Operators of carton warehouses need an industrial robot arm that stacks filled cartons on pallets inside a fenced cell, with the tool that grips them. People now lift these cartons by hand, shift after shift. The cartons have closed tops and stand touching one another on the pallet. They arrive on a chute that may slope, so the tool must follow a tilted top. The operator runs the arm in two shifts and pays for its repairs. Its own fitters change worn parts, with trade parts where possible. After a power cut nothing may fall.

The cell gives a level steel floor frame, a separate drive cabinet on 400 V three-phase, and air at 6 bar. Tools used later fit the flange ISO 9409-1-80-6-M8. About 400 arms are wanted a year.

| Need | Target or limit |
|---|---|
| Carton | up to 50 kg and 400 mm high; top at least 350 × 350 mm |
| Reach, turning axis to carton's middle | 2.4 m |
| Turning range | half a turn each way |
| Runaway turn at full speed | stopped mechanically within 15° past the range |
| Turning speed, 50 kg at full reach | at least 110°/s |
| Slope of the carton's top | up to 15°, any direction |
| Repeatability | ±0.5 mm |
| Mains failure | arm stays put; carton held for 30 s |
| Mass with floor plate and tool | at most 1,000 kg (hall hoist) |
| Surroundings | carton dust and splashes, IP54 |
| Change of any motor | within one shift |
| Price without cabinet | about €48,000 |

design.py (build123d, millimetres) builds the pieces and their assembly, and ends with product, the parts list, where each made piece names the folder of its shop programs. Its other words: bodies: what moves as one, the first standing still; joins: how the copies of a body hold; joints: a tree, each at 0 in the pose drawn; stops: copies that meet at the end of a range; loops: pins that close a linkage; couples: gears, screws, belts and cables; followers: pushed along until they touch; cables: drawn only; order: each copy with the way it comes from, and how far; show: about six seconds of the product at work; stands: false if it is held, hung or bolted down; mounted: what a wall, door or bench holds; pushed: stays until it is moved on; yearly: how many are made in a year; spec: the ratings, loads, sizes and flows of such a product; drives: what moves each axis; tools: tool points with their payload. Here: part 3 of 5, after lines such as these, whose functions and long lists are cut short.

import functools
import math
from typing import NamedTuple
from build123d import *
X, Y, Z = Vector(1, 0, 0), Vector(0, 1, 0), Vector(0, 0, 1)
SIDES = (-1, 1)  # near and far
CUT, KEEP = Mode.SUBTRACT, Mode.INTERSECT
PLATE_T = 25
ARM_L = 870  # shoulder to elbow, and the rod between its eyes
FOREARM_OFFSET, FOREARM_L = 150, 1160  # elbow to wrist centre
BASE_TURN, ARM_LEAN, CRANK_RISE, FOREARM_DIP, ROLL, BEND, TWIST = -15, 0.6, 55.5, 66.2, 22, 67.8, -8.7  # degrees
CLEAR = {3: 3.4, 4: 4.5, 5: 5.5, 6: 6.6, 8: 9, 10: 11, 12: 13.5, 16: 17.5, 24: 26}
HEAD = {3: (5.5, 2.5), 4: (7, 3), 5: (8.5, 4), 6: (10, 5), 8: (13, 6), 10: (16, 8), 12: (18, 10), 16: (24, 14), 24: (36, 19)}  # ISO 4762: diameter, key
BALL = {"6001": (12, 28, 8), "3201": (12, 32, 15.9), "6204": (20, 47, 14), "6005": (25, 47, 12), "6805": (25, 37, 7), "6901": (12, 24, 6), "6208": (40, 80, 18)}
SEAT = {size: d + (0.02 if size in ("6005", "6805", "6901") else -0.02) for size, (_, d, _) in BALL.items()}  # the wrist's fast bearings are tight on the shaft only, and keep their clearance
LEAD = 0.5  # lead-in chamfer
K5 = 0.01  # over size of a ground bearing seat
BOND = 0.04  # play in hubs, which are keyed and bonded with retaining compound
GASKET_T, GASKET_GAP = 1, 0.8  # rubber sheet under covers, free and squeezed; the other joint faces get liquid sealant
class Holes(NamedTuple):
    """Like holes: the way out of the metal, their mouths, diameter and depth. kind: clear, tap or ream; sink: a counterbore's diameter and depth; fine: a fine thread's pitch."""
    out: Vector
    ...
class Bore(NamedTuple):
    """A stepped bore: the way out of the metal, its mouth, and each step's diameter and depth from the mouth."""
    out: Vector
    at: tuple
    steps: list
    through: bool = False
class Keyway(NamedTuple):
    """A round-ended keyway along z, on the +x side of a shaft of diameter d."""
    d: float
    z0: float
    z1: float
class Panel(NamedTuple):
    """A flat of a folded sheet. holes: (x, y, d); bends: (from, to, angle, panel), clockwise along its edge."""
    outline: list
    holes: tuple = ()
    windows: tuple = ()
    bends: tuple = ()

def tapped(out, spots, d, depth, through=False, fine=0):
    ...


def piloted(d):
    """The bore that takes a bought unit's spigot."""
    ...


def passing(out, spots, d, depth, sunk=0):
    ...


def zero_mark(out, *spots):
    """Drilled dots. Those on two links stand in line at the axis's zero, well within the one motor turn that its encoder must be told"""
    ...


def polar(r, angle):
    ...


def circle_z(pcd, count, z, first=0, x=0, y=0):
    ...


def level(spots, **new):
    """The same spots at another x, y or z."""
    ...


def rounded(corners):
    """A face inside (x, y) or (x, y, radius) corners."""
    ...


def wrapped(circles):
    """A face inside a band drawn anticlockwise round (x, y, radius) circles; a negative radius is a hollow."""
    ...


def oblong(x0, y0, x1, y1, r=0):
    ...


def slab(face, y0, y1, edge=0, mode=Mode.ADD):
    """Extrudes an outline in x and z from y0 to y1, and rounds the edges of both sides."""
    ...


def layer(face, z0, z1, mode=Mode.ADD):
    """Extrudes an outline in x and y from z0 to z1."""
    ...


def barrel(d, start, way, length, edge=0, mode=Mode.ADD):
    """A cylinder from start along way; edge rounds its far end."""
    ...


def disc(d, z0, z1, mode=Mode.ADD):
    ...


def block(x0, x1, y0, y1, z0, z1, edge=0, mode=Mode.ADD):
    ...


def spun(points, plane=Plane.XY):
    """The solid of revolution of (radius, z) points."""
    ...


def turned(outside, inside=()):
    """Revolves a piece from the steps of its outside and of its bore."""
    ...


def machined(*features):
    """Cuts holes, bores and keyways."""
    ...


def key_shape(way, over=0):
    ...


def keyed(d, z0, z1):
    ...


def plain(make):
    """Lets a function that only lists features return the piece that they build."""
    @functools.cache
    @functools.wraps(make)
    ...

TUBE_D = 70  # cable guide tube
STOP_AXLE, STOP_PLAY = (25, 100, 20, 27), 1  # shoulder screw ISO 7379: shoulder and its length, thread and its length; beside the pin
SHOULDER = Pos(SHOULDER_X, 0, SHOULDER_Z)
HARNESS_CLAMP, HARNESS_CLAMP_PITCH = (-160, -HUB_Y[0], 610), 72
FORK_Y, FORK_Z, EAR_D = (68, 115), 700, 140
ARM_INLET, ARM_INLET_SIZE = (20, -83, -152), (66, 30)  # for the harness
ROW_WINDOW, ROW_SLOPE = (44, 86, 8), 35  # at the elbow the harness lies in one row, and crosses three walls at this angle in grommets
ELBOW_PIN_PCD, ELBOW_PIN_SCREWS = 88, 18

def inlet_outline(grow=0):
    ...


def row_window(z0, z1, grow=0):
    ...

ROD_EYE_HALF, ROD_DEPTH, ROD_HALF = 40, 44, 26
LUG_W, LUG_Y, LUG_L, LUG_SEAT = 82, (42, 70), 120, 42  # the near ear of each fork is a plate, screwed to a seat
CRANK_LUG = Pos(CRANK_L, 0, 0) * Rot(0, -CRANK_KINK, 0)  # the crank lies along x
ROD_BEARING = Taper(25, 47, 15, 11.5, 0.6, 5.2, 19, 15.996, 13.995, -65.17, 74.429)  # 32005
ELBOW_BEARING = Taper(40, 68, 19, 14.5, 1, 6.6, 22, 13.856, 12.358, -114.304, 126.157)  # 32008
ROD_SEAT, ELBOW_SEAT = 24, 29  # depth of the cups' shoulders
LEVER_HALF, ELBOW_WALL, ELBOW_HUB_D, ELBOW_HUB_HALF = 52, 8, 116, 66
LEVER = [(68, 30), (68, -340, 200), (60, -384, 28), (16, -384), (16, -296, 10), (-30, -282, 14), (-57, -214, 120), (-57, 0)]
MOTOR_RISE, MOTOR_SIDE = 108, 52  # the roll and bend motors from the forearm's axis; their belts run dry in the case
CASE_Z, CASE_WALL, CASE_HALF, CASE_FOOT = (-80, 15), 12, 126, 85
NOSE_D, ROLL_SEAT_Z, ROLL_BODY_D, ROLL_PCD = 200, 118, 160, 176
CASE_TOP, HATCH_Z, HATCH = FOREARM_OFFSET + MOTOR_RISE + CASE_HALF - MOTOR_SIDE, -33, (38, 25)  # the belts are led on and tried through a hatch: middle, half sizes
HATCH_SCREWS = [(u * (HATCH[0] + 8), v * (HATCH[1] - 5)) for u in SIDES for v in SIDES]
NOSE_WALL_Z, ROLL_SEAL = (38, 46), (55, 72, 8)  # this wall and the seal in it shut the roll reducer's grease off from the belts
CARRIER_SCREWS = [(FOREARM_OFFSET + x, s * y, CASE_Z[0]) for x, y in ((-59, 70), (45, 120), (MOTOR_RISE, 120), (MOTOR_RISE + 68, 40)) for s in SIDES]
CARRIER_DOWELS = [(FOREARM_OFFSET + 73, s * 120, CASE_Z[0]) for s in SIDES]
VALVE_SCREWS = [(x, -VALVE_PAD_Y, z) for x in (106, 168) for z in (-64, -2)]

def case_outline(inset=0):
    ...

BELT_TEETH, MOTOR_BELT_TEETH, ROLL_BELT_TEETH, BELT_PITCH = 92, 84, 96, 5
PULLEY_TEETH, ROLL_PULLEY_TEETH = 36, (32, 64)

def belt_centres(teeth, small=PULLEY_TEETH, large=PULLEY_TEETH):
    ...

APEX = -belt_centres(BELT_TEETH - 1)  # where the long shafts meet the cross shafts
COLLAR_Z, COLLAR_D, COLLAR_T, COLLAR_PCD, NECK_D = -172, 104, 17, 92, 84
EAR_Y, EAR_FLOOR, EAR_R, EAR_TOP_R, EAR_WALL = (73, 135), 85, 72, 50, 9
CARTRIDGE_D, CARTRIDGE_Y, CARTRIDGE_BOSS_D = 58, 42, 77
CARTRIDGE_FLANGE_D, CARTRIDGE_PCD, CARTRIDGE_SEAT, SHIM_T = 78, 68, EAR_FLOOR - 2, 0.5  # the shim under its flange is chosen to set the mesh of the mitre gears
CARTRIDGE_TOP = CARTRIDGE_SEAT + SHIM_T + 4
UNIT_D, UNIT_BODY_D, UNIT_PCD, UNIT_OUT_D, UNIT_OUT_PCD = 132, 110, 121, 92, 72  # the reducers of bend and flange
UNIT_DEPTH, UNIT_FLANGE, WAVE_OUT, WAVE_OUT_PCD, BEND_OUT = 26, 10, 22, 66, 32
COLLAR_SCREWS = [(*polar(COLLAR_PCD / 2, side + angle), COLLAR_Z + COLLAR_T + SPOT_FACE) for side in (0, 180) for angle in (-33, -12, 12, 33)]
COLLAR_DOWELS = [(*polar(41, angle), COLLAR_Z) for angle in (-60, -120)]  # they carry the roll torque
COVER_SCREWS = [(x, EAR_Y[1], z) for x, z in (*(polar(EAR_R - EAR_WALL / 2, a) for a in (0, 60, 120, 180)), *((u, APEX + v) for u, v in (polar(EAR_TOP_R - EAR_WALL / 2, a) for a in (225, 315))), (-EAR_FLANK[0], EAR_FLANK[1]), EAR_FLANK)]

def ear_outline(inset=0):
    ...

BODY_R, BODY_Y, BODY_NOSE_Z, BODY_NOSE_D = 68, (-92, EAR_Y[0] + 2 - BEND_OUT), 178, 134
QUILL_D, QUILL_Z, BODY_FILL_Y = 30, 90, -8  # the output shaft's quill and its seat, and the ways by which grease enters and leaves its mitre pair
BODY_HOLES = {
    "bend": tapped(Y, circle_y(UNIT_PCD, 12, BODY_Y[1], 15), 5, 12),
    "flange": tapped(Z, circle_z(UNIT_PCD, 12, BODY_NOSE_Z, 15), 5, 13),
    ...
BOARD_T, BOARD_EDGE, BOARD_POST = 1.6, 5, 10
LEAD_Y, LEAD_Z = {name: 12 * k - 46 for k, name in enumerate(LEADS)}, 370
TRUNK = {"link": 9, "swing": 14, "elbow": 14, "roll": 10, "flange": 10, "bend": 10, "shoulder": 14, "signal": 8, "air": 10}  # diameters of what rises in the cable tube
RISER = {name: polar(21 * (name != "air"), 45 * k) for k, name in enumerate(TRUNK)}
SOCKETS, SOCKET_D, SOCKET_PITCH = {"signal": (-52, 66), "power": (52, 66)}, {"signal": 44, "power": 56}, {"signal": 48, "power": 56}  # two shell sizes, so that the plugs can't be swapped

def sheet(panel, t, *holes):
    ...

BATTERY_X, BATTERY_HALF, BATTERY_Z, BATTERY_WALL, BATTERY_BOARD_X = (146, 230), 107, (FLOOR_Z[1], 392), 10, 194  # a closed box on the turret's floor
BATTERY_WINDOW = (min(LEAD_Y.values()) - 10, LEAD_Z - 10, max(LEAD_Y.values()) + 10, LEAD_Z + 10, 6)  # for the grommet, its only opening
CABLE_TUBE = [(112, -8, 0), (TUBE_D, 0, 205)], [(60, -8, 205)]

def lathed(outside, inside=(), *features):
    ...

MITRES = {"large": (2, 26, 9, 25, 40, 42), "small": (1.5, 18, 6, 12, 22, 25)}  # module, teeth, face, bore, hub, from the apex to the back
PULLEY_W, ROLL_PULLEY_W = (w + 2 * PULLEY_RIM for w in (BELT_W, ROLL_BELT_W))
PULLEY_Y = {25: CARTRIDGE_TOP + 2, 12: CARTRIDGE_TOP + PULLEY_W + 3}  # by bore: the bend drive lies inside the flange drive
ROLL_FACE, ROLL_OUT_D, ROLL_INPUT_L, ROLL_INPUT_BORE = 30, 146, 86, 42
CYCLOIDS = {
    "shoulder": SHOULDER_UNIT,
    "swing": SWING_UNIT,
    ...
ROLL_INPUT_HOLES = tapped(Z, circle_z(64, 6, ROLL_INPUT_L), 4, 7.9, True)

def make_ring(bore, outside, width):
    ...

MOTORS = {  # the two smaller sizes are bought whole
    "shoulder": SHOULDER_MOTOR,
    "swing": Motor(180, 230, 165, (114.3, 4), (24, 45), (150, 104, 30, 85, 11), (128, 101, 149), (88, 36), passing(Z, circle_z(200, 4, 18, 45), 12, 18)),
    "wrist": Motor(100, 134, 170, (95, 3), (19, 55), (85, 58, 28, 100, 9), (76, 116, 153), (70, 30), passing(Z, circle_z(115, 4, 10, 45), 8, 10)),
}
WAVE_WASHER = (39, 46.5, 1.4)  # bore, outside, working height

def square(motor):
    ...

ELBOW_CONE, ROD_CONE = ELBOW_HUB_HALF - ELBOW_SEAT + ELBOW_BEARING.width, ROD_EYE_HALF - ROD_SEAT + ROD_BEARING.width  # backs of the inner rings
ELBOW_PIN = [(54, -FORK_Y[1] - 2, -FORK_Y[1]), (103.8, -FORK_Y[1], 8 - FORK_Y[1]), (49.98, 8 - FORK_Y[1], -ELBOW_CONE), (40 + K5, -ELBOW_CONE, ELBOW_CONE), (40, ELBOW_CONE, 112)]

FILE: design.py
ELBOW_PIN_HOLES = passing(-Z, circle_z(ELBOW_PIN_PCD, ELBOW_PIN_SCREWS, -FORK_Y[1], 10), 5, 8)
ELBOW_SLEEVE = [(49.98, ELBOW_CONE, 97)], [(40.05, ELBOW_CONE, 97)]
ROD_PIN = [(43.8, -LUG_Y[1], 6 - LUG_Y[1]), (32.04, 6 - LUG_Y[1], -ROD_CONE), (25, -ROD_CONE, LUG_Y[1] + 3)]
ROD_PIN_HOLE = tapped(-Z, [(0, 0, -LUG_Y[1])], 8, 14)  # for the puller
ROD_SLEEVE = [(31.97, ROD_CONE, 61)], [(25.04, ROD_CONE, 61)]
LOCKNUTS = {40: (58, 11, 1.5), 25: (38, 9, 1.5)}  # KMK 8 and KMK 5: outside, width, pitch


def cone_spacer(bore, end, middle, half):
    """Ground to the length that preloads a pair, so that its nut is torqued hard. The thick middle keeps it in line until the pin comes."""
    return [(end, -half, -12), (middle, -12, 12), (end, 12, half)], [(bore + 0.2, -half, half)]


ELBOW_SPACER, ROD_SPACER = cone_spacer(ELBOW_BEARING.bore, 47, 55, ELBOW_HUB_HALF - ELBOW_SEAT), cone_spacer(ROD_BEARING.bore, 31, 39, ROD_EYE_HALF - ROD_SEAT)
ELBOW_CAP = Panel(Face(Wire.make_circle(52)), [(x, y, CLEAR[5]) for x, y, _ in circle_z(92, 4, 0, 45)])


def make_elbow_pin():
    return lathed(ELBOW_PIN, (), ELBOW_PIN_HOLES)


def make_elbow_sleeve():
    return lathed(*ELBOW_SLEEVE)


def make_rod_pin():
    return lathed(ROD_PIN, (), ROD_PIN_HOLE)


def make_rod_sleeve():
    return lathed(*ROD_SLEEVE)


def make_elbow_spacer():
    return lathed(*ELBOW_SPACER)


def make_rod_spacer():
    return lathed(*ROD_SPACER)


def make_elbow_cap():
    return sheet(ELBOW_CAP, 3)


# ---------------------------------------------------------------- wrist drives behind the elbow (z along the forearm)
CARRIER_Z, SPACER_L = (CASE_Z[0] - 20, CASE_Z[0]), 55
MOTOR_CENTRES = {"roll": belt_centres(ROLL_BELT_TEETH, *ROLL_PULLEY_TEETH), "bend": belt_centres(MOTOR_BELT_TEETH)}
SIDE_MOTORS = {axis: (math.sqrt(centres ** 2 - MOTOR_SIDE ** 2), -s * MOTOR_SIDE) for s, (axis, centres) in zip(SIDES, MOTOR_CENTRES.items())}
MOTOR_SLIDE, SQUARE_NUT = (-4, 2), (13, 6.5)  # these two motors slide in to take their belts and out to tighten them; their nuts slide along in pockets
NUT_Z = CARRIER_Z[1] - SQUARE_NUT[1] - 0.5
SIDE_SCREWS = {axis: circle_z(115, 4, NUT_Z, 45, FOREARM_OFFSET + x, y) for axis, (x, y) in SIDE_MOTORS.items()}


def slide_slot(x, y, d):
    return wrapped([(x + end, y, d / 2) for end in MOTOR_SLIDE])


SPIGOT_SLOTS, SHAFT_SLOTS = ([slide_slot(FOREARM_OFFSET + x, y, d) for x, y in SIDE_MOTORS.values()] for d in (95.2, 54))

SCREW_SLOTS = [slide_slot(x, y, CLEAR[8]) for spots in SIDE_SCREWS.values() for x, y, _ in spots]
NUT_POCKETS = [rounded(oblong(x + MOTOR_SLIDE[0] - 10, y - 6.7, x + MOTOR_SLIDE[1] + 10, y + 6.7, 3.5)) for spots in SIDE_SCREWS.values() for x, y, _ in spots]
CARRIER_BORE = Bore(-Z, (FOREARM_OFFSET, 0, CARRIER_Z[0]), [(95, 4), (56, 20)], True)
CARRIER_HOLES = {
    "case": passing(-Z, level(CARRIER_SCREWS, z=CARRIER_Z[0]), 6, 20),
    "dowels": Holes(Z, CARRIER_DOWELS, 6, 10, "ream"),
    "motor": tapped(-Z, circle_z(115, 4, CARRIER_Z[0], 45, FOREARM_OFFSET), 8, 20, True),
}
HATCH_COVER = Panel(oblong(-MOTOR_SIDE, -HATCH[1] - 8, MOTOR_SIDE, HATCH[1] + 8, 6), [(*spot, CLEAR[4]) for spot in HATCH_SCREWS])
MOTOR_SPACER = [(MOTORS["wrist"].corners, -SPACER_L, 0), (94.94, 0, 3)], [(piloted(95), -SPACER_L, 4 - SPACER_L), (60, 4 - SPACER_L, 3)]
SPACER_HOLES = passing(-Z, circle_z(115, 4, -SPACER_L, 45), 8, SPACER_L)
ROLL_PLANE, BELT_PLANE, BEND_PLANE = -56, -58, -78  # rear of the roll pulleys, front of the bend pulleys, end of the bend shaft
ROLL_HUB = (66, 6)
SLEEVE_SEAT, SLEEVE_TOP = ROLL_PLANE + ROLL_PULLEY_W + ROLL_HUB[1], ROLL_SEAT_Z + ROLL_FACE - ROLL_INPUT_L
SLEEVE_TRACK = (ROLL_SEAL[0], NOSE_WALL_Z[0] - 8, SLEEVE_TOP - 8)  # ground for the seal, behind a lead-in
ROLL_SLEEVE = ([(50, ROLL_PLANE, SLEEVE_SEAT), (53, SLEEVE_SEAT, SLEEVE_TRACK[1] - 4), ((53, SLEEVE_TRACK[0]), SLEEVE_TRACK[1] - 4, SLEEVE_TRACK[1]), SLEEVE_TRACK,
                (76, SLEEVE_TOP - 8, SLEEVE_TOP), (ROLL_INPUT_BORE - 0.02, SLEEVE_TOP, SLEEVE_TOP + 4)],
               [(SEAT["6805"], ROLL_PLANE, ROLL_PLANE + 8), (34, ROLL_PLANE + 8, SLEEVE_TOP + 4)])  # the bearing floats in it
ROLL_SLEEVE_HOLES, ROLL_SLEEVE_KEY = passing(-Z, level(ROLL_INPUT_HOLES.spots, z=SLEEVE_TOP - 8), 4, 8), Keyway(50, ROLL_PLANE + 1.5, SLEEVE_SEAT - 1.5)
THRUST_WASHER, END_PLAY = (12.1, 24, 1), 0.1  # between the nested shafts
COUPLING_Z = [BEND_PLANE - THRUST_WASHER[2] - END_PLAY - z for z in (42, 0)]


@plain
def make_motor_carrier():
    layer(case_outline(), *CARRIER_Z)
    for slots, z0, z1 in ((SPIGOT_SLOTS, CARRIER_Z[0], CARRIER_Z[0] + 4), (SHAFT_SLOTS + SCREW_SLOTS, *CARRIER_Z), (NUT_POCKETS, NUT_Z, CARRIER_Z[1])):
        for slot in slots:
            layer(slot, z0, z1, mode=CUT)
    machined(CARRIER_BORE, *CARRIER_HOLES.values())


def make_hatch_cover():
    return sheet(HATCH_COVER, BELT_COVER_T)


@plain
def make_motor_spacer():
    turned(*MOTOR_SPACER)
    layer(square(MOTORS["wrist"]), -SPACER_L, 3, mode=KEEP)
    machined(SPACER_HOLES)


def make_roll_sleeve():
    return lathed(*ROLL_SLEEVE, ROLL_SLEEVE_HOLES, ROLL_SLEEVE_KEY)


@plain
def make_coupling():
    step = CARRIER_Z[0] + 1
    turned([(36, *COUPLING_Z)], [(19 + BOND, COUPLING_Z[0], step), (12 + BOND, step, COUPLING_Z[1])])
    keyed(19, COUPLING_Z[0], step)
    keyed(12, step, COUPLING_Z[1])
    disc(26, step - 7, step + 5, mode=CUT)
    for k in range(4):  # slits from four sides make its middle flexible
        add(Solid.make_box(26, 40, 0.8, Plane((-6, -20, step - 6 + 3 * k))).rotate(Axis.Z, (0, 180, 90, 270)[k]), mode=CUT)


# ---------------------------------------------------------------- forearm (z from the elbow) and the shafts in it (z from the apex of their mitre gears)
FOREARM_D, FOREARM_WALL, FOREARM_Z = 84, 6, (265, 945)
# Both welds go right through, in a 60 degree groove with a wide root, onto the spigot as backing: 66 MPa at the elbow's rated torque, and a range of 34 with each carton.
WELD_ROOT_D, WELD_GAP, WELD_BEVEL = FOREARM_D - 2 * FOREARM_WALL + 2, 3, 3  # the tube stops on a land 1 high
FOREARM_TUBE = [((WELD_ROOT_D + 2 * LEAD, FOREARM_D), FOREARM_Z[0], FOREARM_Z[0] + WELD_BEVEL), (FOREARM_D, FOREARM_Z[0] + WELD_BEVEL, FOREARM_Z[1] - WELD_BEVEL),
                ((FOREARM_D, WELD_ROOT_D + 2 * LEAD), FOREARM_Z[1] - WELD_BEVEL, FOREARM_Z[1])]
ROOT_TOE, END_TOE = (z + s * (WELD_GAP + WELD_BEVEL) for s, z in zip(SIDES, FOREARM_Z))
ROOT_Z, END_Z = ROLL_SEAT_Z + ROLL_FACE, FOREARM_L + COLLAR_Z
TUBE_SPIGOT, END_FLANGE = FOREARM_D - 2 * FOREARM_WALL - 0.3, 14  # faces, pilots, bearing seats and holes are cut after welding
ROOT_SEAT_Z, ROOT_FLOAT = ROOT_Z + 16.8, WAVE_WASHER[2]  # the bend shaft's rear bearing floats on a wave washer, behind the seal that keeps the belts dry
FOREARM_ROOT = ([(69.97, ROOT_Z - 4, ROOT_Z), (ROLL_OUT_D, ROOT_Z, ROOT_Z + 16), ((106, FOREARM_D), ROOT_Z + 16, ROOT_TOE),
                 ((FOREARM_D, WELD_ROOT_D), ROOT_TOE, ROOT_TOE + WELD_BEVEL), (WELD_ROOT_D, ROOT_TOE + WELD_BEVEL, FOREARM_Z[0]), (TUBE_SPIGOT, FOREARM_Z[0], FOREARM_Z[0] + 10)],
                [(SEAT["6005"], ROOT_Z - 4, ROOT_SEAT_Z), (42, ROOT_SEAT_Z, ROOT_Z + 21), (64, ROOT_Z + 21, FOREARM_Z[0] + 10)])
ROOT_HOLES, ROOT_ZERO = passing(Z, level(CYCLOIDS["roll"].output_holes.spots, z=ROOT_Z + 16), 8, 16), zero_mark(Y, (0, ROLL_OUT_D / 2, ROOT_Z + 8))
FRONT_BEARING_Z = FOREARM_L + APEX - MITRES["large"][5] - BALL["6005"][2]
FOREARM_END = ([(TUBE_SPIGOT, FOREARM_Z[1] - 10, FOREARM_Z[1]), (WELD_ROOT_D, FOREARM_Z[1], END_TOE - WELD_BEVEL), ((WELD_ROOT_D, FOREARM_D), END_TOE - WELD_BEVEL, END_TOE),
                (FOREARM_D, END_TOE, END_Z - END_FLANGE), (COLLAR_D, END_Z - END_FLANGE, END_Z), (59.97, END_Z, END_Z + 4)],
               [(64, FOREARM_Z[1] - 10, FRONT_BEARING_Z - 6), (42, FRONT_BEARING_Z - 6, FRONT_BEARING_Z), (SEAT["6005"], FRONT_BEARING_Z, END_Z + 4)])
END_HOLES = tapped(Z, level(COLLAR_SCREWS, z=END_Z), 6, END_FLANGE, True)
END_DOWELS = Holes(Z, level(COLLAR_DOWELS, z=END_Z), 8, 8.5, "ream")
TO_ELBOW = FOREARM_L + APEX
TUBE_TIP = MITRES["small"][5] + END_PLAY + THRUST_WASHER[2]  # where the outer shafts end, behind the small mitre gears
BEND_SHAFT, FLANGE_SHAFT = (TUBE_TIP, TO_ELBOW - BEND_PLANE), (10.5, TO_ELBOW - CARRIER_Z[0] - 2)
BEND_SHAFT_D, BEND_SHAFT_BORE, BEND_TRACK_D = 25 + K5, 15, 24.9
BEND_SHOULDERS = (TO_ELBOW - FRONT_BEARING_Z, TO_ELBOW - ROOT_SEAT_Z + ROOT_FLOAT)
BEND_TRACK = (BEND_SHOULDERS[1] + BALL["6005"][2], TO_ELBOW - ROLL_PLANE - 8)  # the rear bearing slides over the seal's track, and is pressed only on its own seat
SPLICE_Z, SPLICE_D, SPLICE_L, SPLICE_PRESS, BEND_BODY_D = BEND_SHOULDERS[1] - 14, 22, 30, 0.05, 29  # the shaft is longer than the lathe, so its tail is pressed in: 180 N m against 8
BEND_SHAFT_STEPS = ([(BEND_SHAFT_D, TUBE_TIP, BEND_SHOULDERS[0]), (BEND_BODY_D, BEND_SHOULDERS[0], SPLICE_Z)],
                    [(BEND_SHAFT_BORE, TUBE_TIP, SPLICE_Z - SPLICE_L - 1), (SPLICE_D, SPLICE_Z - SPLICE_L - 1, SPLICE_Z)])
BEND_TAIL = ([(SPLICE_D + SPLICE_PRESS, SPLICE_Z - SPLICE_L, SPLICE_Z), (BEND_BODY_D, SPLICE_Z, BEND_SHOULDERS[1]), (BEND_SHAFT_D, BEND_SHOULDERS[1], BEND_TRACK[0]), (BEND_TRACK_D, *BEND_TRACK),
              (24.98, BEND_TRACK[1], BEND_SHAFT[1] - 3), ((24.98, 23), BEND_SHAFT[1] - 3, BEND_SHAFT[1])], [(BEND_SHAFT_BORE, SPLICE_Z - SPLICE_L, BEND_SHAFT[1])])
NEEDLE = (12, 16, 10)  # HK1210
NEEDLE_SEAL, NEEDLE_SEAT = (12, 16, 3), 13.5  # a lip ring shares the seat, on the side away from the grease
LARGE_KEY, SMALL_KEY = Keyway(25, 27.5, 41.5), Keyway(12, 12, 24)
BEND_SHAFT_KEYS, FLANGE_SHAFT_KEYS = (LARGE_KEY, Keyway(25, BEND_SHAFT[1] - 19.5, BEND_SHAFT[1] - 3.5)), (SMALL_KEY, Keyway(12, FLANGE_SHAFT[1] - 14, FLANGE_SHAFT[1] - 2))
BEND_SHAFT_SEATS = [Holes(Z * s, [(0, 0, z)], NEEDLE[1], deep, "ream") for s, z, deep in zip(SIDES, BEND_SHAFT, (NEEDLE_SEAT, NEEDLE[2]))]
SLEEVE_END, SHAFT_END = PULLEY_Y[25] + PULLEY_W, PULLEY_Y[12] + PULLEY_W
CROSS_SLEEVE = [(25 + K5, TUBE_TIP, SLEEVE_END)], [(NEEDLE[1], TUBE_TIP, TUBE_TIP + NEEDLE[2]), (14, TUBE_TIP + NEEDLE[2], SLEEVE_END - NEEDLE_SEAT), (NEEDLE[1], SLEEVE_END - NEEDLE_SEAT, SLEEVE_END)]
CROSS_SLEEVE_KEYS = (LARGE_KEY, Keyway(25, SLEEVE_END - 17.5, SLEEVE_END - 1.5))
CROSS_SHAFT, CROSS_SHAFT_KEYS = [(12, 10.5, SHAFT_END)], (SMALL_KEY, Keyway(12, SHAFT_END - 17, SHAFT_END - 1))
IDLER_SHAFT, IDLER_SHAFT_KEYS = [(12, -SHAFT_END, 33)], (SMALL_KEY, Keyway(12, 1 - SHAFT_END, 17 - SHAFT_END))
QUILL_ENDS, QUILL_BEARING_W = (MITRES["small"][5], QUILL_Z + 4), BALL["6901"][2]
QUILL = ([(QUILL_D - 0.04, QUILL_ENDS[0], QUILL_Z), (52, QUILL_Z, QUILL_ENDS[1])],
         [(SEAT["6901"], QUILL_ENDS[0], QUILL_ENDS[0] + QUILL_BEARING_W), (20, QUILL_ENDS[0] + QUILL_BEARING_W, QUILL_ENDS[1] - QUILL_BEARING_W), (SEAT["6901"], QUILL_ENDS[1] - QUILL_BEARING_W, QUILL_ENDS[1])])
QUILL_HOLES = passing(Z, level(BODY_HOLES["quill"].spots, z=QUILL_ENDS[1]), 4, QUILL_ENDS[1] - QUILL_Z)
OUTPUT_SHAFT, OUTPUT_SHAFT_KEYS = [(12 + K5, 10.5, QUILL_ENDS[1]), (16, QUILL_ENDS[1], BODY_NOSE_Z + 2)], (SMALL_KEY, Keyway(16, BODY_NOSE_Z - 22, BODY_NOSE_Z - 2))
CROSS_BEARINGS, CROSS_SEAL = (CARTRIDGE_Y, CARTRIDGE_TOP - BALL["6805"][2]), (25, 33, 6)
CROSS_SEAL_Y = CROSS_BEARINGS[1] - CROSS_SEAL[2] - 1
CARTRIDGE = ([(CARTRIDGE_D - 0.02, CARTRIDGE_Y, CARTRIDGE_SEAT + SHIM_T), (CARTRIDGE_FLANGE_D, CARTRIDGE_SEAT + SHIM_T, CARTRIDGE_TOP)],
             [(SEAT["6805"], CARTRIDGE_Y, CARTRIDGE_Y + BALL["6805"][2]), (34, CARTRIDGE_Y + BALL["6805"][2], CROSS_SEAL_Y - 4), (29, CROSS_SEAL_Y - 4, CROSS_SEAL_Y),
              (CROSS_SEAL[1], CROSS_SEAL_Y, CROSS_BEARINGS[1]), (SEAT["6805"], CROSS_BEARINGS[1], CARTRIDGE_TOP)])
CARTRIDGE_HOLES = passing(Z, circle_z(CARTRIDGE_PCD, 4, CARTRIDGE_TOP), 5, CARTRIDGE_TOP - CARTRIDGE_SEAT - SHIM_T)
CARTRIDGE_SHIM = Panel(Face(Wire.make_circle(CARTRIDGE_FLANGE_D / 2)), [(0, 0, CARTRIDGE_D + 0.4), *((x, y, CLEAR[5]) for x, y, _ in CARTRIDGE_HOLES.spots)])
GUIDE_BUSH, GUIDE_BUSH_Z = ([(14.8, 0, 16)], [(12.05, 0, 16)]), (380, 740)  # oil-filled, bonded in the bend shaft; the thin shaft runs in them, and would first whirl at 11 000 rpm
BELT_COVER_T = 2


def make_forearm_root():
    return lathed(*FOREARM_ROOT, ROOT_HOLES, ROOT_ZERO)


@plain
def make_forearm_tube():
    turned(FOREARM_TUBE)
    disc(FOREARM_D - 2 * FOREARM_WALL, *FOREARM_Z, mode=CUT)


@plain
def make_weld_seam():
    """It fills the groove from the tube's end, on z = 0, and is dressed flush."""
    add(spun([(WELD_ROOT_D / 2, -WELD_GAP), (FOREARM_D / 2, -WELD_GAP - WELD_BEVEL), (FOREARM_D / 2, WELD_BEVEL), (WELD_ROOT_D / 2 + LEAD, 0), (WELD_ROOT_D / 2, 0)]))


def make_forearm_end():
    return lathed(*FOREARM_END, END_HOLES, END_DOWELS)


def make_bend_shaft():
    return lathed(*BEND_SHAFT_STEPS, BEND_SHAFT_SEATS[0], BEND_SHAFT_KEYS[0])


def make_bend_shaft_tail():
    return lathed(*BEND_TAIL, BEND_SHAFT_SEATS[1], BEND_SHAFT_KEYS[1])


@plain
def make_flange_shaft():
    turned([(12, *FLANGE_SHAFT)])
    machined(*FLANGE_SHAFT_KEYS)


def make_guide_bush():
    return lathed(*GUIDE_BUSH)


def make_cross_sleeve():
    return lathed(*CROSS_SLEEVE, *CROSS_SLEEVE_KEYS)


def make_cross_shaft():
    return lathed(CROSS_SHAFT, (), *CROSS_SHAFT_KEYS)


def make_idler_shaft():
    return lathed(IDLER_SHAFT, (), *IDLER_SHAFT_KEYS)


def make_output_shaft():
    return lathed(OUTPUT_SHAFT, (), *OUTPUT_SHAFT_KEYS)


def make_quill():
    return lathed(*QUILL, QUILL_HOLES)


def make_cartridge():
    return lathed(*CARTRIDGE, CARTRIDGE_HOLES)


def make_cartridge_shim():
    return sheet(CARTRIDGE_SHIM, SHIM_T)


BELT_COVER = Panel(ear_outline(), [(x, z, CLEAR[4]) for x, _, z in COVER_SCREWS])
BELT_GASKET = BELT_COVER._replace(windows=[ear_outline(EAR_WALL)])


def make_belt_gasket():
    return sheet(BELT_GASKET, GASKET_T)


def make_belt_cover():
    return sheet(BELT_COVER, BELT_COVER_T)


# ---------------------------------------------------------------- flange and tool (z out of the flange, x up)
GUARD_Z, FLANGE_Z = (BODY_NOSE_Z + UNIT_FLANGE, BODY_NOSE_Z + 30), (BODY_NOSE_Z + WAVE_OUT, BODY_NOSE_Z + 36)
GUARD = [(BODY_NOSE_D, *GUARD_Z)], [(piloted(UNIT_BODY_D), GUARD_Z[0], GUARD_Z[0] + 10), (UNIT_BODY_D, GUARD_Z[0] + 10, GUARD_Z[1])]
GUARD_HOLES = Holes(Z, level(BODY_HOLES["flange"].spots, z=GUARD_Z[1]), CLEAR[5], GUARD_Z[1] - GUARD_Z[0], "clear", True, (9, 6))
GUARD_ZERO, FLANGE_ZERO = zero_mark(X, (BODY_NOSE_D / 2, 0, GUARD_Z[1] - 4)), zero_mark(X, (50, 0, FLANGE_Z[1] - 3))
ISO_PCD, ISO_RECESS = 80, 50  # ISO 9409-1-80-6-M8
TOOL_FLANGE = [(100, FLANGE_Z[0] - 2, FLANGE_Z[1])], [(piloted(UNIT_OUT_D), FLANGE_Z[0] - 2, FLANGE_Z[0]), (12, FLANGE_Z[0], FLANGE_Z[1] - 6), (ISO_RECESS, FLANGE_Z[1] - 6, FLANGE_Z[1])]
TOOL_FLANGE_HOLES = {
    "unit": passing(Z, circle_z(WAVE_OUT_PCD, 6, FLANGE_Z[1], 15), 6, FLANGE_Z[1] - FLANGE_Z[0], 7),
    "tool": tapped(Z, circle_z(ISO_PCD, 6, FLANGE_Z[1]), 8, FLANGE_Z[1] - FLANGE_Z[0], True),
    "dowel": Holes(Z, circle_z(ISO_PCD, 1, FLANGE_Z[1], 90), 8, 8, "ream"),
}
TOOL_FACE, BRACKET_T, TOOL_HALF = FLANGE_Z[1] + 16, 6, 64
TOOL_ADAPTER = [(ISO_RECESS - 0.03, FLANGE_Z[1] - 5, FLANGE_Z[1]), (128, FLANGE_Z[1], TOOL_FACE)]
TOOL_ADAPTER_HOLES = (passing(Z, circle_z(ISO_PCD, 6, TOOL_FACE), 8, TOOL_FACE - FLANGE_Z[1]), Holes(-Z, TOOL_FLANGE_HOLES["dowel"].spots, 8, 9, "ream"))
SHELF_X, TOOL_MIDDLE, BLOCK_T, BLOCK_L = -68, 296, 22, 258  # the shelf's underside; the pieces below it have z up, x from the middle outward
SHELF_MIDDLE, SHELF_HALF = 30, 78
BLOCK_SCREWS = [(SHELF_MIDDLE + x, s * 55, 0) for x in (-66, 0, 66) for s in SIDES]
CHAMBER, CHAMBER_DEPTH = oblong(SHELF_MIDDLE - 54, -45, SHELF_MIDDLE + 54, 45, 12), 14
INLETS = [(sx * 13, sy * 26, -CHAMBER_DEPTH) for sx in SIDES for sy in SIDES]  # open to the four cells, so that the switch reads vacuum only if the carton seals them all
BRACKET_TOP, EJECTOR_AT, SWITCH_AT, HOLDING_VALVE_H, EJECTOR_H = 156, SHELF_MIDDLE + 44, 92, 18, 186
TOOL_CLIP = (BRACKET_TOP + 2 * BRACKET_T, 0, 42)
SHELF_FROM = TOOL_MIDDLE - TOOL_FACE - 2 * BRACKET_T
BRACKET = Panel([(SHELF_X + 2 * BRACKET_T, -TOOL_HALF), (100, -TOOL_HALF, 20), (150, -24), (BRACKET_TOP, -24), (BRACKET_TOP, 24), (150, 24), (100, TOOL_HALF, 20), (SHELF_X + 2 * BRACKET_T, TOOL_HALF)], [(x, y, CLEAR[8]) for x, y, _ in circle_z(ISO_PCD, 6, 0)],
                bends=[((SHELF_X + 2 * BRACKET_T, -TOOL_HALF), (SHELF_X + 2 * BRACKET_T, TOOL_HALF), 90,
                        Panel([(0, 0), (2 * TOOL_HALF, 0), (2 * TOOL_HALF, SHELF_FROM + SHELF_MIDDLE + SHELF_HALF, 6), (0, SHELF_FROM + SHELF_MIDDLE + SHELF_HALF, 6)], [(y + TOOL_HALF, x + SHELF_FROM, CLEAR[6]) for x, y, _ in BLOCK_SCREWS])),
                       ((BRACKET_TOP, 24), (BRACKET_TOP, -24), 90, Panel([(0, 0), (48, 0), (48, 46, 5), (0, 46, 5)]))])
BRACKET_HOLES = (tapped(X, [(SHELF_X + BRACKET_T, 0, TOOL_MIDDLE - TOOL_FACE + EJECTOR_AT)], 16, BRACKET_T, True, 1.5), tapped(Z, [(SWITCH_AT, s * 22, BRACKET_T) for s in SIDES], 5, BRACKET_T, True),
                 tapped(X, [(TOOL_CLIP[0], s * 14, TOOL_CLIP[2]) for s in SIDES], 5, BRACKET_T, True))
GUSSET_T, GUSSET_X, GUSSET_Z, GUSSET_SET_IN = 3, 70, 168, 2  # one is welded to each edge of the bracket, set in for a fillet; how far it reaches up, and forward past the block's last screws
GUSSET = Panel([(SHELF_X + GUSSET_SET_IN, GUSSET_SET_IN, 10), (GUSSET_X, GUSSET_SET_IN), (GUSSET_X, 2 * BRACKET_T, 4), (SHELF_X + 2 * BRACKET_T, GUSSET_Z, 4), (SHELF_X + GUSSET_SET_IN, GUSSET_Z)])
GASKET = Panel(oblong(SHELF_MIDDLE - SHELF_HALF, -TOOL_HALF, SHELF_MIDDLE + SHELF_HALF, TOOL_HALF, 6), [(x, y, CLEAR[6]) for x, y, _ in BLOCK_SCREWS], [CHAMBER])
BLOCK_HALF, SIDE_T, SIDE_SCREW_X = 150, 6, 104
POCKET_DEPTH, POCKET_HALF = 16, [(121, 72, 12), (121, 124, 12), (92, 124), (92, 142, 12)]  # the outline leaves metal round the side plates' threads
BLOCK_POCKETS = [*([(x, s * y, *r) for x, y, *r in POCKET_HALF] + [(-x, s * y, *r) for x, y, *r in POCKET_HALF[::-1]] for s in SIDES), oblong(-121, -64, -56, 64, 12)]  # they save weight
# Four cells, 60 400 mm2, give 3620 N at 0.6 bar of vacuum. With friction 0.5 and a factor of 2 that carries 50 kg at 13 m/s2 sideways; it slips at 31.
PAD_HALF, PAD_T, PAD_LIP = 127, 10, 10
PAD = Panel(oblong(-PAD_HALF, -BLOCK_HALF, PAD_HALF, BLOCK_HALF, 6),
            windows=[oblong(x0, y0, x0 + PAD_HALF - 1.5 * PAD_LIP, y0 + BLOCK_HALF - 1.5 * PAD_LIP, 6) for x0 in (PAD_LIP - PAD_HALF, PAD_LIP / 2) for y0 in (PAD_LIP - BLOCK_HALF, PAD_LIP / 2)])
BLOCK_HOLES = {
    "shelf": tapped(Z, BLOCK_SCREWS, 6, 14),
    "gauge way": Holes(X, [(BLOCK_L / 2, 0, -BLOCK_T / 2)], 5, BLOCK_L / 2 - CHAMBER[1][0], through=True),
    "gauge": tapped(X, [(BLOCK_L / 2, 0, -BLOCK_T / 2)], 12, 11, fine=1.5),
    "inlets": Holes(Z, INLETS, 12, BLOCK_T - CHAMBER_DEPTH, through=True),
    **{s: tapped(Y * s, [(x, s * BLOCK_HALF, -BLOCK_T / 2) for x in (-SIDE_SCREW_X, SIDE_SCREW_X)], 8, 14) for s in SIDES},
}
SIDE_HALF = [(118, -24, 9), (118, 5, 9), (42, 5, 14), (23, 50, 9), (44, 64, 6), (51, 43, 4), (64, 48, 4), (62, 91, 11), (35, 100, 4), (14, 75, 5)]
SIDE_PLATE = Panel([*SIDE_HALF, (0, 94, 7), *((-x, *rest) for x, *rest in SIDE_HALF[::-1])], [(x, -BLOCK_T / 2, CLEAR[8]) for x in (-SIDE_SCREW_X, SIDE_SCREW_X)])
VALVE_PLATE_T = 5
VALVE_UNITS = {"valves": (203, -215, 62, 90, 44), "junction": (312, -262, 60, 74, 38), "filter": (318, -105, 50, 56, 52), "regulator": (344, 62, 36, 48, 40)}  # x, z, sizes along x and z, height
VALVE_PLATE = Panel([(92, -235, 8), (197, -300, 20), (290, -325, 12), (348, -305, 10), (348, -20, 60), (366, 92, 10), (270, 88, 10), (196, 12, 30), (92, 12, 5)], [(x, z, CLEAR[8]) for x, _, z in VALVE_SCREWS])
CLIP_AT = (315, -2)
SPARE_SCREWS = tapped(Z, [(288, 24, VALVE_PLATE_T), (274, 7, VALVE_PLATE_T)], 5, VALVE_PLATE_T, True)  # for a second clamp


def unit_holes(name):
    _, _, _, long, high = VALVE_UNITS[name]
    return passing(Z, [(0, s * (long / 2 - 8), high) for s in SIDES], 5, high, high - 11)


VALVE_PLATE_HOLES = tapped(Z, [*((x, z + v, VALVE_PLATE_T) for name, (x, z, *_) in VALVE_UNITS.items() for _, v, _ in unit_holes(name).spots), *((CLIP_AT[0] + s * 14, CLIP_AT[1], VALVE_PLATE_T) for s in SIDES)], 5, VALVE_PLATE_T, True)


def make_flange_guard():
    return lathed(*GUARD, GUARD_HOLES, GUARD_ZERO)


def make_tool_flange():
    return lathed(*TOOL_FLANGE, *TOOL_FLANGE_HOLES.values(), FLANGE_ZERO)


def make_tool_adapter():
    return lathed(TOOL_ADAPTER, (), *TOOL_ADAPTER_HOLES)


def make_tool_bracket():
    return sheet(BRACKET, BRACKET_T, *BRACKET_HOLES)


def make_tool_gusset():
    return sheet(GUSSET, GUSSET_T)


def make_tool_gasket():
    return sheet(GASKET, GASKET_T)


@plain
def make_suction_block():
    block(-BLOCK_L / 2, BLOCK_L / 2, -BLOCK_HALF, BLOCK_HALF, -BLOCK_T, 0)
    layer(rounded(CHAMBER), -CHAMBER_DEPTH, 0, mode=CUT)
    for pocket in BLOCK_POCKETS:
        layer(rounded(pocket), -POCKET_DEPTH, 0, mode=CUT)
    machined(*BLOCK_HOLES.values())


def make_suction_pad():
    return sheet(PAD, PAD_T)


def make_side_plate():
    return sheet(SIDE_PLATE, SIDE_T)


def make_valve_plate():
    return sheet(VALVE_PLATE, VALVE_PLATE_T, VALVE_PLATE_HOLES, SPARE_SCREWS)


# ---------------------------------------------------------------- standard parts
@plain
def make_cap_screw(d, length):
    head, key = HEAD[d]
    add(spun([(0, -length), (0.45 * d, -length), (d / 2, 0.05 * d - length), (d / 2, 0), (head / 2, 0), (head / 2, 0.9 * d), (head / 2 - 0.09 * d, d), (0, d)]))
    layer(rounded([polar(key / math.sqrt(3), 60 * k) for k in range(6)]), 0.45 * d, d, mode=CUT)


@plain
def make_set_screw(length):
    turned([(6, -length, 0)])
    layer(rounded([polar(1.73, 60 * k) for k in range(6)]), -3, 0, mode=CUT)


@plain
def make_screw_plug():
    turned([(10, -8, 0)])
    layer(rounded([polar(2.89, 60 * k) for k in range(6)]), -4, 0, mode=CUT)


@plain
def make_square_nut():
    flats, high = SQUARE_NUT
    block(-flats / 2, flats / 2, -flats / 2, flats / 2, 0, high)
    disc(8, 0, high, mode=CUT)


@plain
def make_pin(d, length):
    turned([(d, 0, length)])


@plain
def make_key(d, length):
    add(key_shape(Keyway(d, 0, length)))


@plain
def make_ball_ring(size, outer):
    bore, d, width = BALL[size]
    split = bore + 0.32 * (d - bore)
    add(make_ring(split + 0.1, d, width) if outer else make_ring(bore, split, width))


@plain
def make_taper_ring(b, outer):
    """The cup's back lies on z = 0; the inner ring is drawn with its rollers and cage as one."""
    tan = lambda degrees: math.tan(math.radians(degrees))
    if outer:
        barrel(b.d, (0, 0, b.cup), -Z, b.cup, b.corner)
        add(spun([(0, 0), *((0.04 + (z - b.apex) * tan(b.angle), z) for z in (0, b.cup)), (0, b.cup)]), mode=CUT)
        return
    low, high, long, half = 0.13 * b.width, 0.81 * b.width, 0.68 * b.width, b.angle - b.lean
    r0, r1 = ((z - b.apex) * tan(b.lean - half) + 0.05 for z in (low, high))
    cage = [((b.bore + b.d) / 4 + 0.2 * b.roller + s * 0.41 * b.width * tan(b.lean), (0.47 + s * 0.41) * b.width) for s in SIDES]
    add(spun([*cage, *((r - 0.12 * b.roller, z) for r, z in cage[::-1])]))
    roller = Solid.make_cone((b.middle - long / 2) * tan(half), (b.middle + long / 2) * tan(half), long, Plane.XY.offset(b.middle - long / 2))
    add([Rot(0, 0, 360 * k / b.rollers) * Pos(0, 0, b.apex) * Rot(0, b.lean, 0) * roller for k in range(b.rollers)])
    ring = spun([(b.bore / 2, 0), (r0 + 0.12 * b.roller, 0), (r0 + 0.12 * b.roller, low), (r0, low), (r1, high), (r1 + 0.35 * b.roller, high), (r1 + 0.35 * b.roller, b.width), (b.bore / 2, b.width)])
    add(ring.fillet(b.corner, [ring.edges().filter_by(GeomType.CIRCLE).group_by(Axis.Z)[-1].sort_by(SortBy.RADIUS)[0]]))


@plain
def make_seal(bore, d, width):
    """Its closed back lies on z = 0; the open side faces the grease."""
    wall = min(1.5, (d - bore) / 8)
    lip = bore / 2 + wall * 4 / 3
    add(spun([(bore / 2, 0), (d / 2, 0), (d / 2, width), (d / 2 - wall, width), (d / 2 - wall, wall), (lip, wall), (lip, width - wall), (bore / 2, width - wall)]))


@plain
def make_locknut(d):
    outside, width, _ = LOCKNUTS[d]
    add(make_ring(d, outside, width))
    add([Solid.make_box(4, 5, width, Plane((outside / 2 - 2, -2.5, 0))).rotate(Axis.Z, 90 * k) for k in range(4)], mode=CUT)


@plain
def make_eye_bolt():
    add(spun([(0, -36), (11, -36), (12, -35), (12, 0), (25, 0), (25, 6), (16, 18), (0, 18)]))
    add(Solid.make_torus(35, 10, Plane((0, 0, 45), x_dir=-Z, z_dir=Y)))


@plain
def make_buffer(d, height, thread, stud):
    barrel(d, (0, 0, 0), Z, height, 3)
    disc(thread, -stud, 0)


@plain
def make_nipple(thread):
    disc(thread, -6, 0)
    layer(rounded([polar(0.65 * thread, 60 * k) for k in range(6)]), 0, 4)
    add(spun([(0, 4), (2.4, 4), (2.4, 7), (3.2, 9), (2, 12), (0, 12)]))


LUG_T, LOCK_WASHER_T = 1, 1.2


@plain
def make_earth_lug(d):
    layer(wrapped([(0, 0, d), (2 * d, 0, 0.5 * d)]), 0, LUG_T)
    barrel(d, (1.6 * d, 0, d / 2 + 0.2), X, 1.8 * d)
    disc(d + 0.3, 0, LUG_T, mode=CUT)


@plain
def make_lock_washer(d):
    layer(rounded([polar(d * (1 - 0.15 * (k % 2)), 15 * k) for k in range(24)]), 0, LOCK_WASHER_T)
    disc(d + 0.3, 0, LOCK_WASHER_T, mode=CUT)


@plain
def make_standoff():
    disc(3, -5, 0)
    layer(rounded([polar(3.17, 60 * k) for k in range(6)]), 0, BOARD_POST)
    disc(3, BOARD_POST - 7, BOARD_POST, mode=CUT)


@plain
def make_shoulder_screw():
    d, length, thread, tip = STOP_AXLE
    turned([(thread, -length - tip, -length), (d - 0.05, -length, 0), (36, 0, 16)])
    layer(rounded([polar(6.93, 60 * k) for k in range(6)]), 7, 16, mode=CUT)


@plain
def make_button_screw(length):
    add(spun([(0, -length), (2, -length), (2.5, 0.5 - length), (2.5, 0), (4.75, 0), (4.75, 0.4), (4.2, 1.2), (3.2, 2.1), (1.9, 2.75), (0, 2.75)]))
    layer(rounded([polar(1.73, 60 * k) for k in range(6)]), 0.7, 2.75, mode=CUT)


BASE_SOCKET_HOLES = {kind: passing(Z, [(u * pitch / 2, v * pitch / 2, 4) for u in SIDES for v in SIDES], 4, 4) for kind, pitch in SOCKET_PITCH.items()}


@plain
def make_base_socket(kind):
    half = SOCKET_PITCH[kind] / 2 + 6
    layer(rounded(oblong(-half, -half, half, half, 5)), 0, 4)
    disc(SOCKET_D[kind] - 1, -14, 20)
    machined(BASE_SOCKET_HOLES[kind])


PANEL_PUSH_BUTTON_BARREL = 12  # barrel thread, major diameter
PANEL_PUSH_BUTTON_HEAD = 14  # head diameter
PANEL_PUSH_BUTTON_HEAD_H = 1.5  # head height
PANEL_PUSH_BUTTON_BUTTON = 9  # button diameter
PANEL_PUSH_BUTTON_RAISE = 0.3  # how far the button stands above the head
PANEL_PUSH_BUTTON_TRAVEL = 1.5  # button travel
PANEL_PUSH_BUTTON_THREAD_L = 12  # threaded length behind the panel's front
PANEL_PUSH_BUTTON_DEPTH = 18  # depth behind the panel's front, without the tabs
PANEL_PUSH_BUTTON_TABS = [[-2.5, 0], [2.5, 0]]  # tabs' places, x and y
PANEL_PUSH_BUTTON_TAB_L = 5  # tab length
PANEL_PUSH_BUTTON_NUT = 14  # nut across flats
PANEL_PUSH_BUTTON_PANEL = 2  # panel thickness for which the nut is drawn
PANEL_PUSH_BUTTON_RING = []  # diameter of the light ring, on lit sizes

def make_panel_push_button_body():
    with BuildPart() as body:
        with Locations((0, 0, PANEL_PUSH_BUTTON_HEAD_H / 2)):
            Cylinder(PANEL_PUSH_BUTTON_HEAD / 2, PANEL_PUSH_BUTTON_HEAD_H)
        chamfer(body.edges().sort_by(Axis.Z)[-1], 0.8)
        with Locations((0, 0, -PANEL_PUSH_BUTTON_THREAD_L / 2)):
            Cylinder(PANEL_PUSH_BUTTON_BARREL / 2, PANEL_PUSH_BUTTON_THREAD_L)
        with Locations((0, 0, -PANEL_PUSH_BUTTON_DEPTH / 2)):
            Cylinder(PANEL_PUSH_BUTTON_BARREL / 2 - 1, PANEL_PUSH_BUTTON_DEPTH)  # plastic switch block
        with Locations(*[(x, y, -PANEL_PUSH_BUTTON_DEPTH - PANEL_PUSH_BUTTON_TAB_L / 2) for x, y in PANEL_PUSH_BUTTON_TABS]):
            Box(0.5, 2.2 if PANEL_PUSH_BUTTON_BARREL < 14 else 2.8, PANEL_PUSH_BUTTON_TAB_L)
        with Locations(*[Location((x, y, -PANEL_PUSH_BUTTON_DEPTH - PANEL_PUSH_BUTTON_TAB_L + 2), (0, 90, 0)) for x, y in PANEL_PUSH_BUTTON_TABS]):
            Cylinder(0.6, 1, mode=Mode.SUBTRACT)
        for ring in PANEL_PUSH_BUTTON_RING:  # light ring round the button
            with Locations((0, 0, PANEL_PUSH_BUTTON_HEAD_H)):
                Cylinder(ring / 2, 0.5, mode=Mode.SUBTRACT)
        with Locations((0, 0, PANEL_PUSH_BUTTON_HEAD_H - 2.6 - PANEL_PUSH_BUTTON_TRAVEL)):
            Cylinder(PANEL_PUSH_BUTTON_BUTTON / 2 + 0.1, 9, align=(Align.CENTER, Align.CENTER, Align.MIN), mode=Mode.SUBTRACT)
    return body.part


def make_panel_push_button_button():
    with BuildPart() as button:
        with Locations((0, 0, PANEL_PUSH_BUTTON_HEAD_H - 2.5)):
            Cylinder(PANEL_PUSH_BUTTON_BUTTON / 2, 2.5 + PANEL_PUSH_BUTTON_RAISE, align=(Align.CENTER, Align.CENTER, Align.MIN))
        fillet(button.edges().sort_by(Axis.Z)[-1], 0.25)
    return button.part


def make_panel_push_button_nut():
    with BuildPart() as nut:
        with BuildSketch(Plane.XY.offset(-PANEL_PUSH_BUTTON_PANEL)):
            RegularPolygon(PANEL_PUSH_BUTTON_NUT / 2, 6, major_radius=False)
            Circle(PANEL_PUSH_BUTTON_BARREL / 2 + 0.04, mode=Mode.SUBTRACT)
        extrude(amount=-3)
    return nut.part


@plain
def make_base_plug(kind):
    d = SOCKET_D[kind]
    turned([(d + 10, 9, 34), (d + 4, 34, 52), (d + 8, 52, 62), (d + 2, 62, 90)], [(d - 1, 9, 20), (d - 14, 20, 90)])


@plain
def make_air_fitting():
    turned([(12, -8, 0), (18, 0, 20)], [(8, -8, 6), (10, 6, 20)])


@plain
def make_bulkhead_union():
    turned([(16, -20, 0), (22, 0, 14)], [(10, -20, -8), (8, -8, 2), (10, 2, 14)])


@plain
def make_grease_fitting():
    turned([(10, -6, 0), (13, 0, 14)], [(4, -6, 4), (6, 4, 14)])


@plain
def make_ejector():
    turned([(16, -6, 0), (46, 0, 74), (60, 74, 90), (54, 90, 164), (18, 164, EJECTOR_H)], [(9, -6, EJECTOR_H - 8), (10, EJECTOR_H - 8, EJECTOR_H)])


@plain
def make_holding_valve():
    """A non-return valve under the ejector; air on its side port lets the carton go. Its flap is left out"""
    turned([(16, -6, 0), (34, 0, HOLDING_VALVE_H)], [(9, -6, HOLDING_VALVE_H - 9), (16, HOLDING_VALVE_H - 9, HOLDING_VALVE_H)])
    barrel(11, (15, 0, HOLDING_VALVE_H / 2), X, 14, 1)


@plain
def make_valve_unit(name):
    _, _, wide, long, high = VALVE_UNITS[name]
    block(-wide / 2, wide / 2, -long / 2, long / 2, 0, high, 2)
    if name == "valves":
        for y in (-18, 0, 18):  # gaps between the valves
            block(-wide / 2, wide / 2, y - 0.7, y + 0.7, 16, high, mode=CUT)
        for x in (-19, 19):  # silencers
            barrel(12, (x, long / 2 - 2, 20), Y, 14)
            barrel(24, (x, long / 2 + 10, 20), Y, 42, 6)
        barrel(12, (2 - wide / 2, long / 2 - 8, 20), -X, 26, 3)  # elbow on the pilot exhaust
        barrel(14, (-18 - wide / 2, long / 2 - 12, 20), Y, 34, 2)
    if name == "filter":
        barrel(48, (wide / 2 - 2, 0, high / 2), X, 40, 3)
        barrel(52, (wide / 2 + 38, 0, high / 2), X, 66, 10)
    if name == "regulator":
        barrel(30, (wide / 2 - 2, 0, high / 2), X, 10, 2)
        barrel(36, (wide / 2 + 8, 0, high / 2), X, 16, 4)
    machined(unit_holes(name))


SWITCH_HOLES, CLIP_HOLES = passing(Z, [(0, s * 22, 30) for s in SIDES], 5, 30, 20), passing(Z, [(s * 14, 0, 30) for s in SIDES], 5, 30)


@plain
def make_tube_grommet():
    disc(CABLE_TUBE[1][0][0] + 0.8, 0, 14)
    machined(*(Holes(Z, [(*RISER[name], 14)], d, 14, through=True) for name, d in TRUNK.items()))


@plain
def make_tube_mouth():
    """It caps the cable tube's rim, on z = 0, with a bell on which the cables turn."""
    with BuildSketch(Plane.XZ) as section:
        add(rounded([(TUBE_D / 2 - 0.04, -10), (40, -10), (40, 12, 1), (29, 12, 9), (29, 0), (TUBE_D / 2 - 0.04, 0)]))
    revolve(section.sketch, Axis.Z)


@plain
def make_wall_grommet():
    layer(rounded(oblong(*(v + 0.4 * s for v, s in zip(BATTERY_WINDOW, (-1, -1, 1, 1, 1))))), 0, BATTERY_WALL)
    machined(*(Holes(Z, [(y, LEAD_Z, BATTERY_WALL)], TRUNK["link"] if name == "link" else 6, BATTERY_WALL, through=True) for name, y in LEAD_Y.items()))


UPPER_LINES = ("air", "signal", "bend", "bend encoder", "flange encoder", "flange", "roll encoder", "roll")
BUNDLE = {name: (13 * (k // 2) - 19.5, 5 if TRUNK.get(name) == 10 else -7, TRUNK.get(name, 6)) for k, name in enumerate(UPPER_LINES)}  # over the shoulder they lie in two rows: x, y, diameter
HARNESS_CLAMP_H, HARNESS_LIFT = 48, 30
HARNESS_CLAMP_HOLES = passing(Y, [(s * HARNESS_CLAMP_PITCH / 2, HARNESS_CLAMP_H, 0) for s in SIDES], 6, HARNESS_CLAMP_H)


@plain
def make_arm_grommet():
    x, y, z = ARM_INLET
    layer(inlet_outline(0.4), z, z + 20)
    machined(*(Holes(-Z, [(x + u, y + v, z)], d, 20, through=True) for u, v, d in BUNDLE.values()))


ROW_GAP, ROW_GROMMET_Z = 1.6, (-11, 1)
ROW_EDGES = [sum(BUNDLE[name][2] + ROW_GAP for name in UPPER_LINES[:k]) for k in range(len(UPPER_LINES) + 1)]
ROW = {name: (ROW_EDGES[k] + ROW_EDGES[k + 1] - ROW_EDGES[-1]) / 2 for k, name in enumerate(UPPER_LINES)}  # the y of each line, where they lie side by side


def row_way(name, hand):
    """Where a line crosses the middle of a grommet, and its direction toward the outside."""
    along, out = polar(1, ROW_SLOPE)
    return Vector(0, ROW[name], sum(ROW_GROMMET_Z) / 2), Vector(hand * along, 0, out)


@plain
def make_row_grommet(hand):
    add(row_window(*ROW_GROMMET_Z, 0.8))
    for name in UPPER_LINES:
        middle, toward = row_way(name, hand)
        barrel(BUNDLE[name][2], middle - toward * 25, toward, 50, mode=CUT)


@plain
def make_wear_strip():
    """The elbow's loop rolls on it."""
    barrel(ELBOW_HUB_D + 2, (0, -45, 0), Y, 90)
    block(LEVER[-1][0] - 1, 0, -45, 45, -74, 0)
    barrel(ELBOW_HUB_D, (0, -45, 0), Y, 90, mode=CUT)
    slab(rounded([(LEVER[-1][0], 0), (LEVER[-1][0], -80), (ELBOW_HUB_D, -80), (ELBOW_HUB_D, ELBOW_HUB_D), (20, ELBOW_HUB_D), (20, 0)]), -45, 45, mode=CUT)


@plain
def make_harness_clamp():
    block(-HARNESS_CLAMP_PITCH / 2 - 9, HARNESS_CLAMP_PITCH / 2 + 9, 0, HARNESS_CLAMP_H, -15, 15, 2)
    machined(HARNESS_CLAMP_HOLES, *(Holes(Z, [(-u, HARNESS_LIFT + v, 15)], d, 30, through=True) for u, v, d in BUNDLE.values()))


@plain
def make_vacuum_switch():
    block(-22, 22, -30, 30, 0, 30, 3)
    machined(SWITCH_HOLES)


@plain
def make_hose_clamp():
    block(-21, 21, -10, 10, 0, 30, 1.5)
    barrel(20, (0, -11, 15), Y, 22, mode=CUT)
    machined(CLIP_HOLES)


# ---------------------------------------------------------------- where the links stand
WORLD = Location()
BASE = Pos(0, 0, PLATE_T) * Rot(0, 0, BASE_TURN)
ARM = SHOULDER * Rot(0, -ARM_LEAN, 0)
CRANK = SHOULDER * Rot(0, -CRANK_RISE, 0)
ROD = Pos((CRANK * CRANK_LUG).position) * Rot(0, -ARM_LEAN, 0)
ELBOW = Pos((ARM * Pos(0, 0, ARM_L)).position) * Rot(0, 270 - FOREARM_DIP, 0)
AXIS_4 = ELBOW * Pos(FOREARM_OFFSET, 0, 0)
FOREARM = AXIS_4 * Rot(0, 0, ROLL)
WRIST = FOREARM * Pos(0, 0, FOREARM_L)
BODY = WRIST * Rot(0, BEND, 0)
TOOL = BODY * Rot(0, 0, TWIST)

# ---------------------------------------------------------------- pieces
ORANGE, RED, BLACK, GREY = "#f27b32 paint", "#a8696b paint", "#2f3240 paint", "#c4d0d8 paint"
IRON, CAST_LIGHT, LIGHT, SHEET_LIGHT = "ductile iron", "aluminium A356", "aluminium 6061-T6", "aluminium 5052-H32"  # GJS-500-7; the foundry treats A356 to T6
MILD, WELDING, SHAFT_STEEL, GROUND_BAR, TOUGH, GEAR_STEEL = "mild steel S235", "structural steel S355", "steel C45", "hardened shaft steel", "alloy steel 42CrMo4", "case-hardening steel 16MnCr5"
RUBBER = "rubber NBR", "black rubber"
MADE = {
    "Mounting plate": (MILD, GREY), "Base": (IRON, RED), "Connector box": (CAST_LIGHT, RED), "Box gasket": RUBBER, "Box lid": (MILD, RED), "Connector plate": (MILD, RED), "Cable tube": (WELDING, "blackened steel"),
    "Turret": (IRON, ORANGE), "Rear cover": (SHEET_LIGHT, ORANGE), "Stop pin": (TOUGH, ORANGE), "Stop dog": (TOUGH, "blackened steel"), "Swing buffer": (WELDING, "blackened steel"),
    "Battery box": (CAST_LIGHT, ORANGE), "Battery gasket": RUBBER, "Battery lid": (MILD, ORANGE),
    "Brake release board": ("FR4", "green plastic"), "Battery board": ("FR4", "green plastic"), "Swing pinion": (GEAR_STEEL, "steel"), "Swing wheel": (GEAR_STEEL, "steel"),
    "Motor adapter": (LIGHT, ORANGE), "Motor housing": (CAST_LIGHT, BLACK), "End shield": (LIGHT, BLACK), "Encoder cap": (CAST_LIGHT, BLACK), "Motor shaft": (TOUGH, "steel"),
    "Lower arm": (IRON, ORANGE), "Crank": (IRON, ORANGE), "Rod": (IRON, ORANGE), "Ear plate": (WELDING, ORANGE), "Rod pin": (TOUGH, ORANGE), "Rod sleeve": (TOUGH, "steel"),
    "Elbow pin": (TOUGH, ORANGE), "Elbow sleeve": (TOUGH, "steel"), "Elbow cap": (MILD, ORANGE), "Elbow housing": (IRON, ORANGE), "Motor carrier": (LIGHT, ORANGE), "Motor spacer": (LIGHT, BLACK),
    "Rod spacer": (SHAFT_STEEL, "steel"), "Elbow spacer": (SHAFT_STEEL, "steel"), "Hatch cover": (SHEET_LIGHT, ORANGE), "Roll sleeve": (SHAFT_STEEL, "steel"),
    "Forearm root": (WELDING, ORANGE), "Forearm tube": (WELDING, ORANGE), "Forearm end": (WELDING, ORANGE), "Bend shaft": (SHAFT_STEEL, "steel"), "Bend shaft tail": (SHAFT_STEEL, "steel"), "Flange shaft": (GROUND_BAR, "steel"), "Guide bush": ("sintered bronze", "phosphor bronze"),
    "Wrist housing": (CAST_LIGHT, ORANGE), "Cartridge": (SHAFT_STEEL, "steel"), "Cartridge shim": ("steel DC01", "steel"), "Cross sleeve": (SHAFT_STEEL, "steel"), "Cross shaft": (GROUND_BAR, "steel"), "Belt gasket": RUBBER, "Belt cover": (SHEET_LIGHT, ORANGE),
    "Bend body": (CAST_LIGHT, ORANGE), "Idler shaft": (GROUND_BAR, "steel"), "Output shaft": (SHAFT_STEEL, "steel"), "Quill": (SHAFT_STEEL, "steel"), "Flange guard": (LIGHT, "#c07a66 paint"), "Tool flange": (SHAFT_STEEL, "blackened steel"),
    "Valve plate": (SHEET_LIGHT, BLACK), "Tool adapter": (LIGHT, "aluminium"), "Tool bracket": (MILD, BLACK), "Tool gusset": (MILD, BLACK), "Tool gasket": RUBBER, "Suction pad": ("foam", "grey rubber"), "Suction block": (LIGHT, "aluminium"), "Side plate": (SHEET_LIGHT, "aluminium"),
}
PIECES, SHAPES, PLACES, BODIES, JOINS = {}, {}, {}, {"base": []}, []
for name, (material, finish) in MADE.items():
    folder = name.lower().replace(" ", "_")
    PIECES[name], SHAPES[name] = {"folder": folder, "material": material, "finish": finish}, globals()["make_" + folder]


def bought(name, what, make, *sizes, **entry):
    PIECES[name], SHAPES[name] = {"bought": what, **entry}, functools.partial(make, *sizes)
    return name


def threads(holes):
    return [{"male": False, "d": holes.d, "pitch": holes.pitch, "from": list(spot), "to": list(Vector(spot) - holes.out * holes.depth)} for spot in holes.spots]
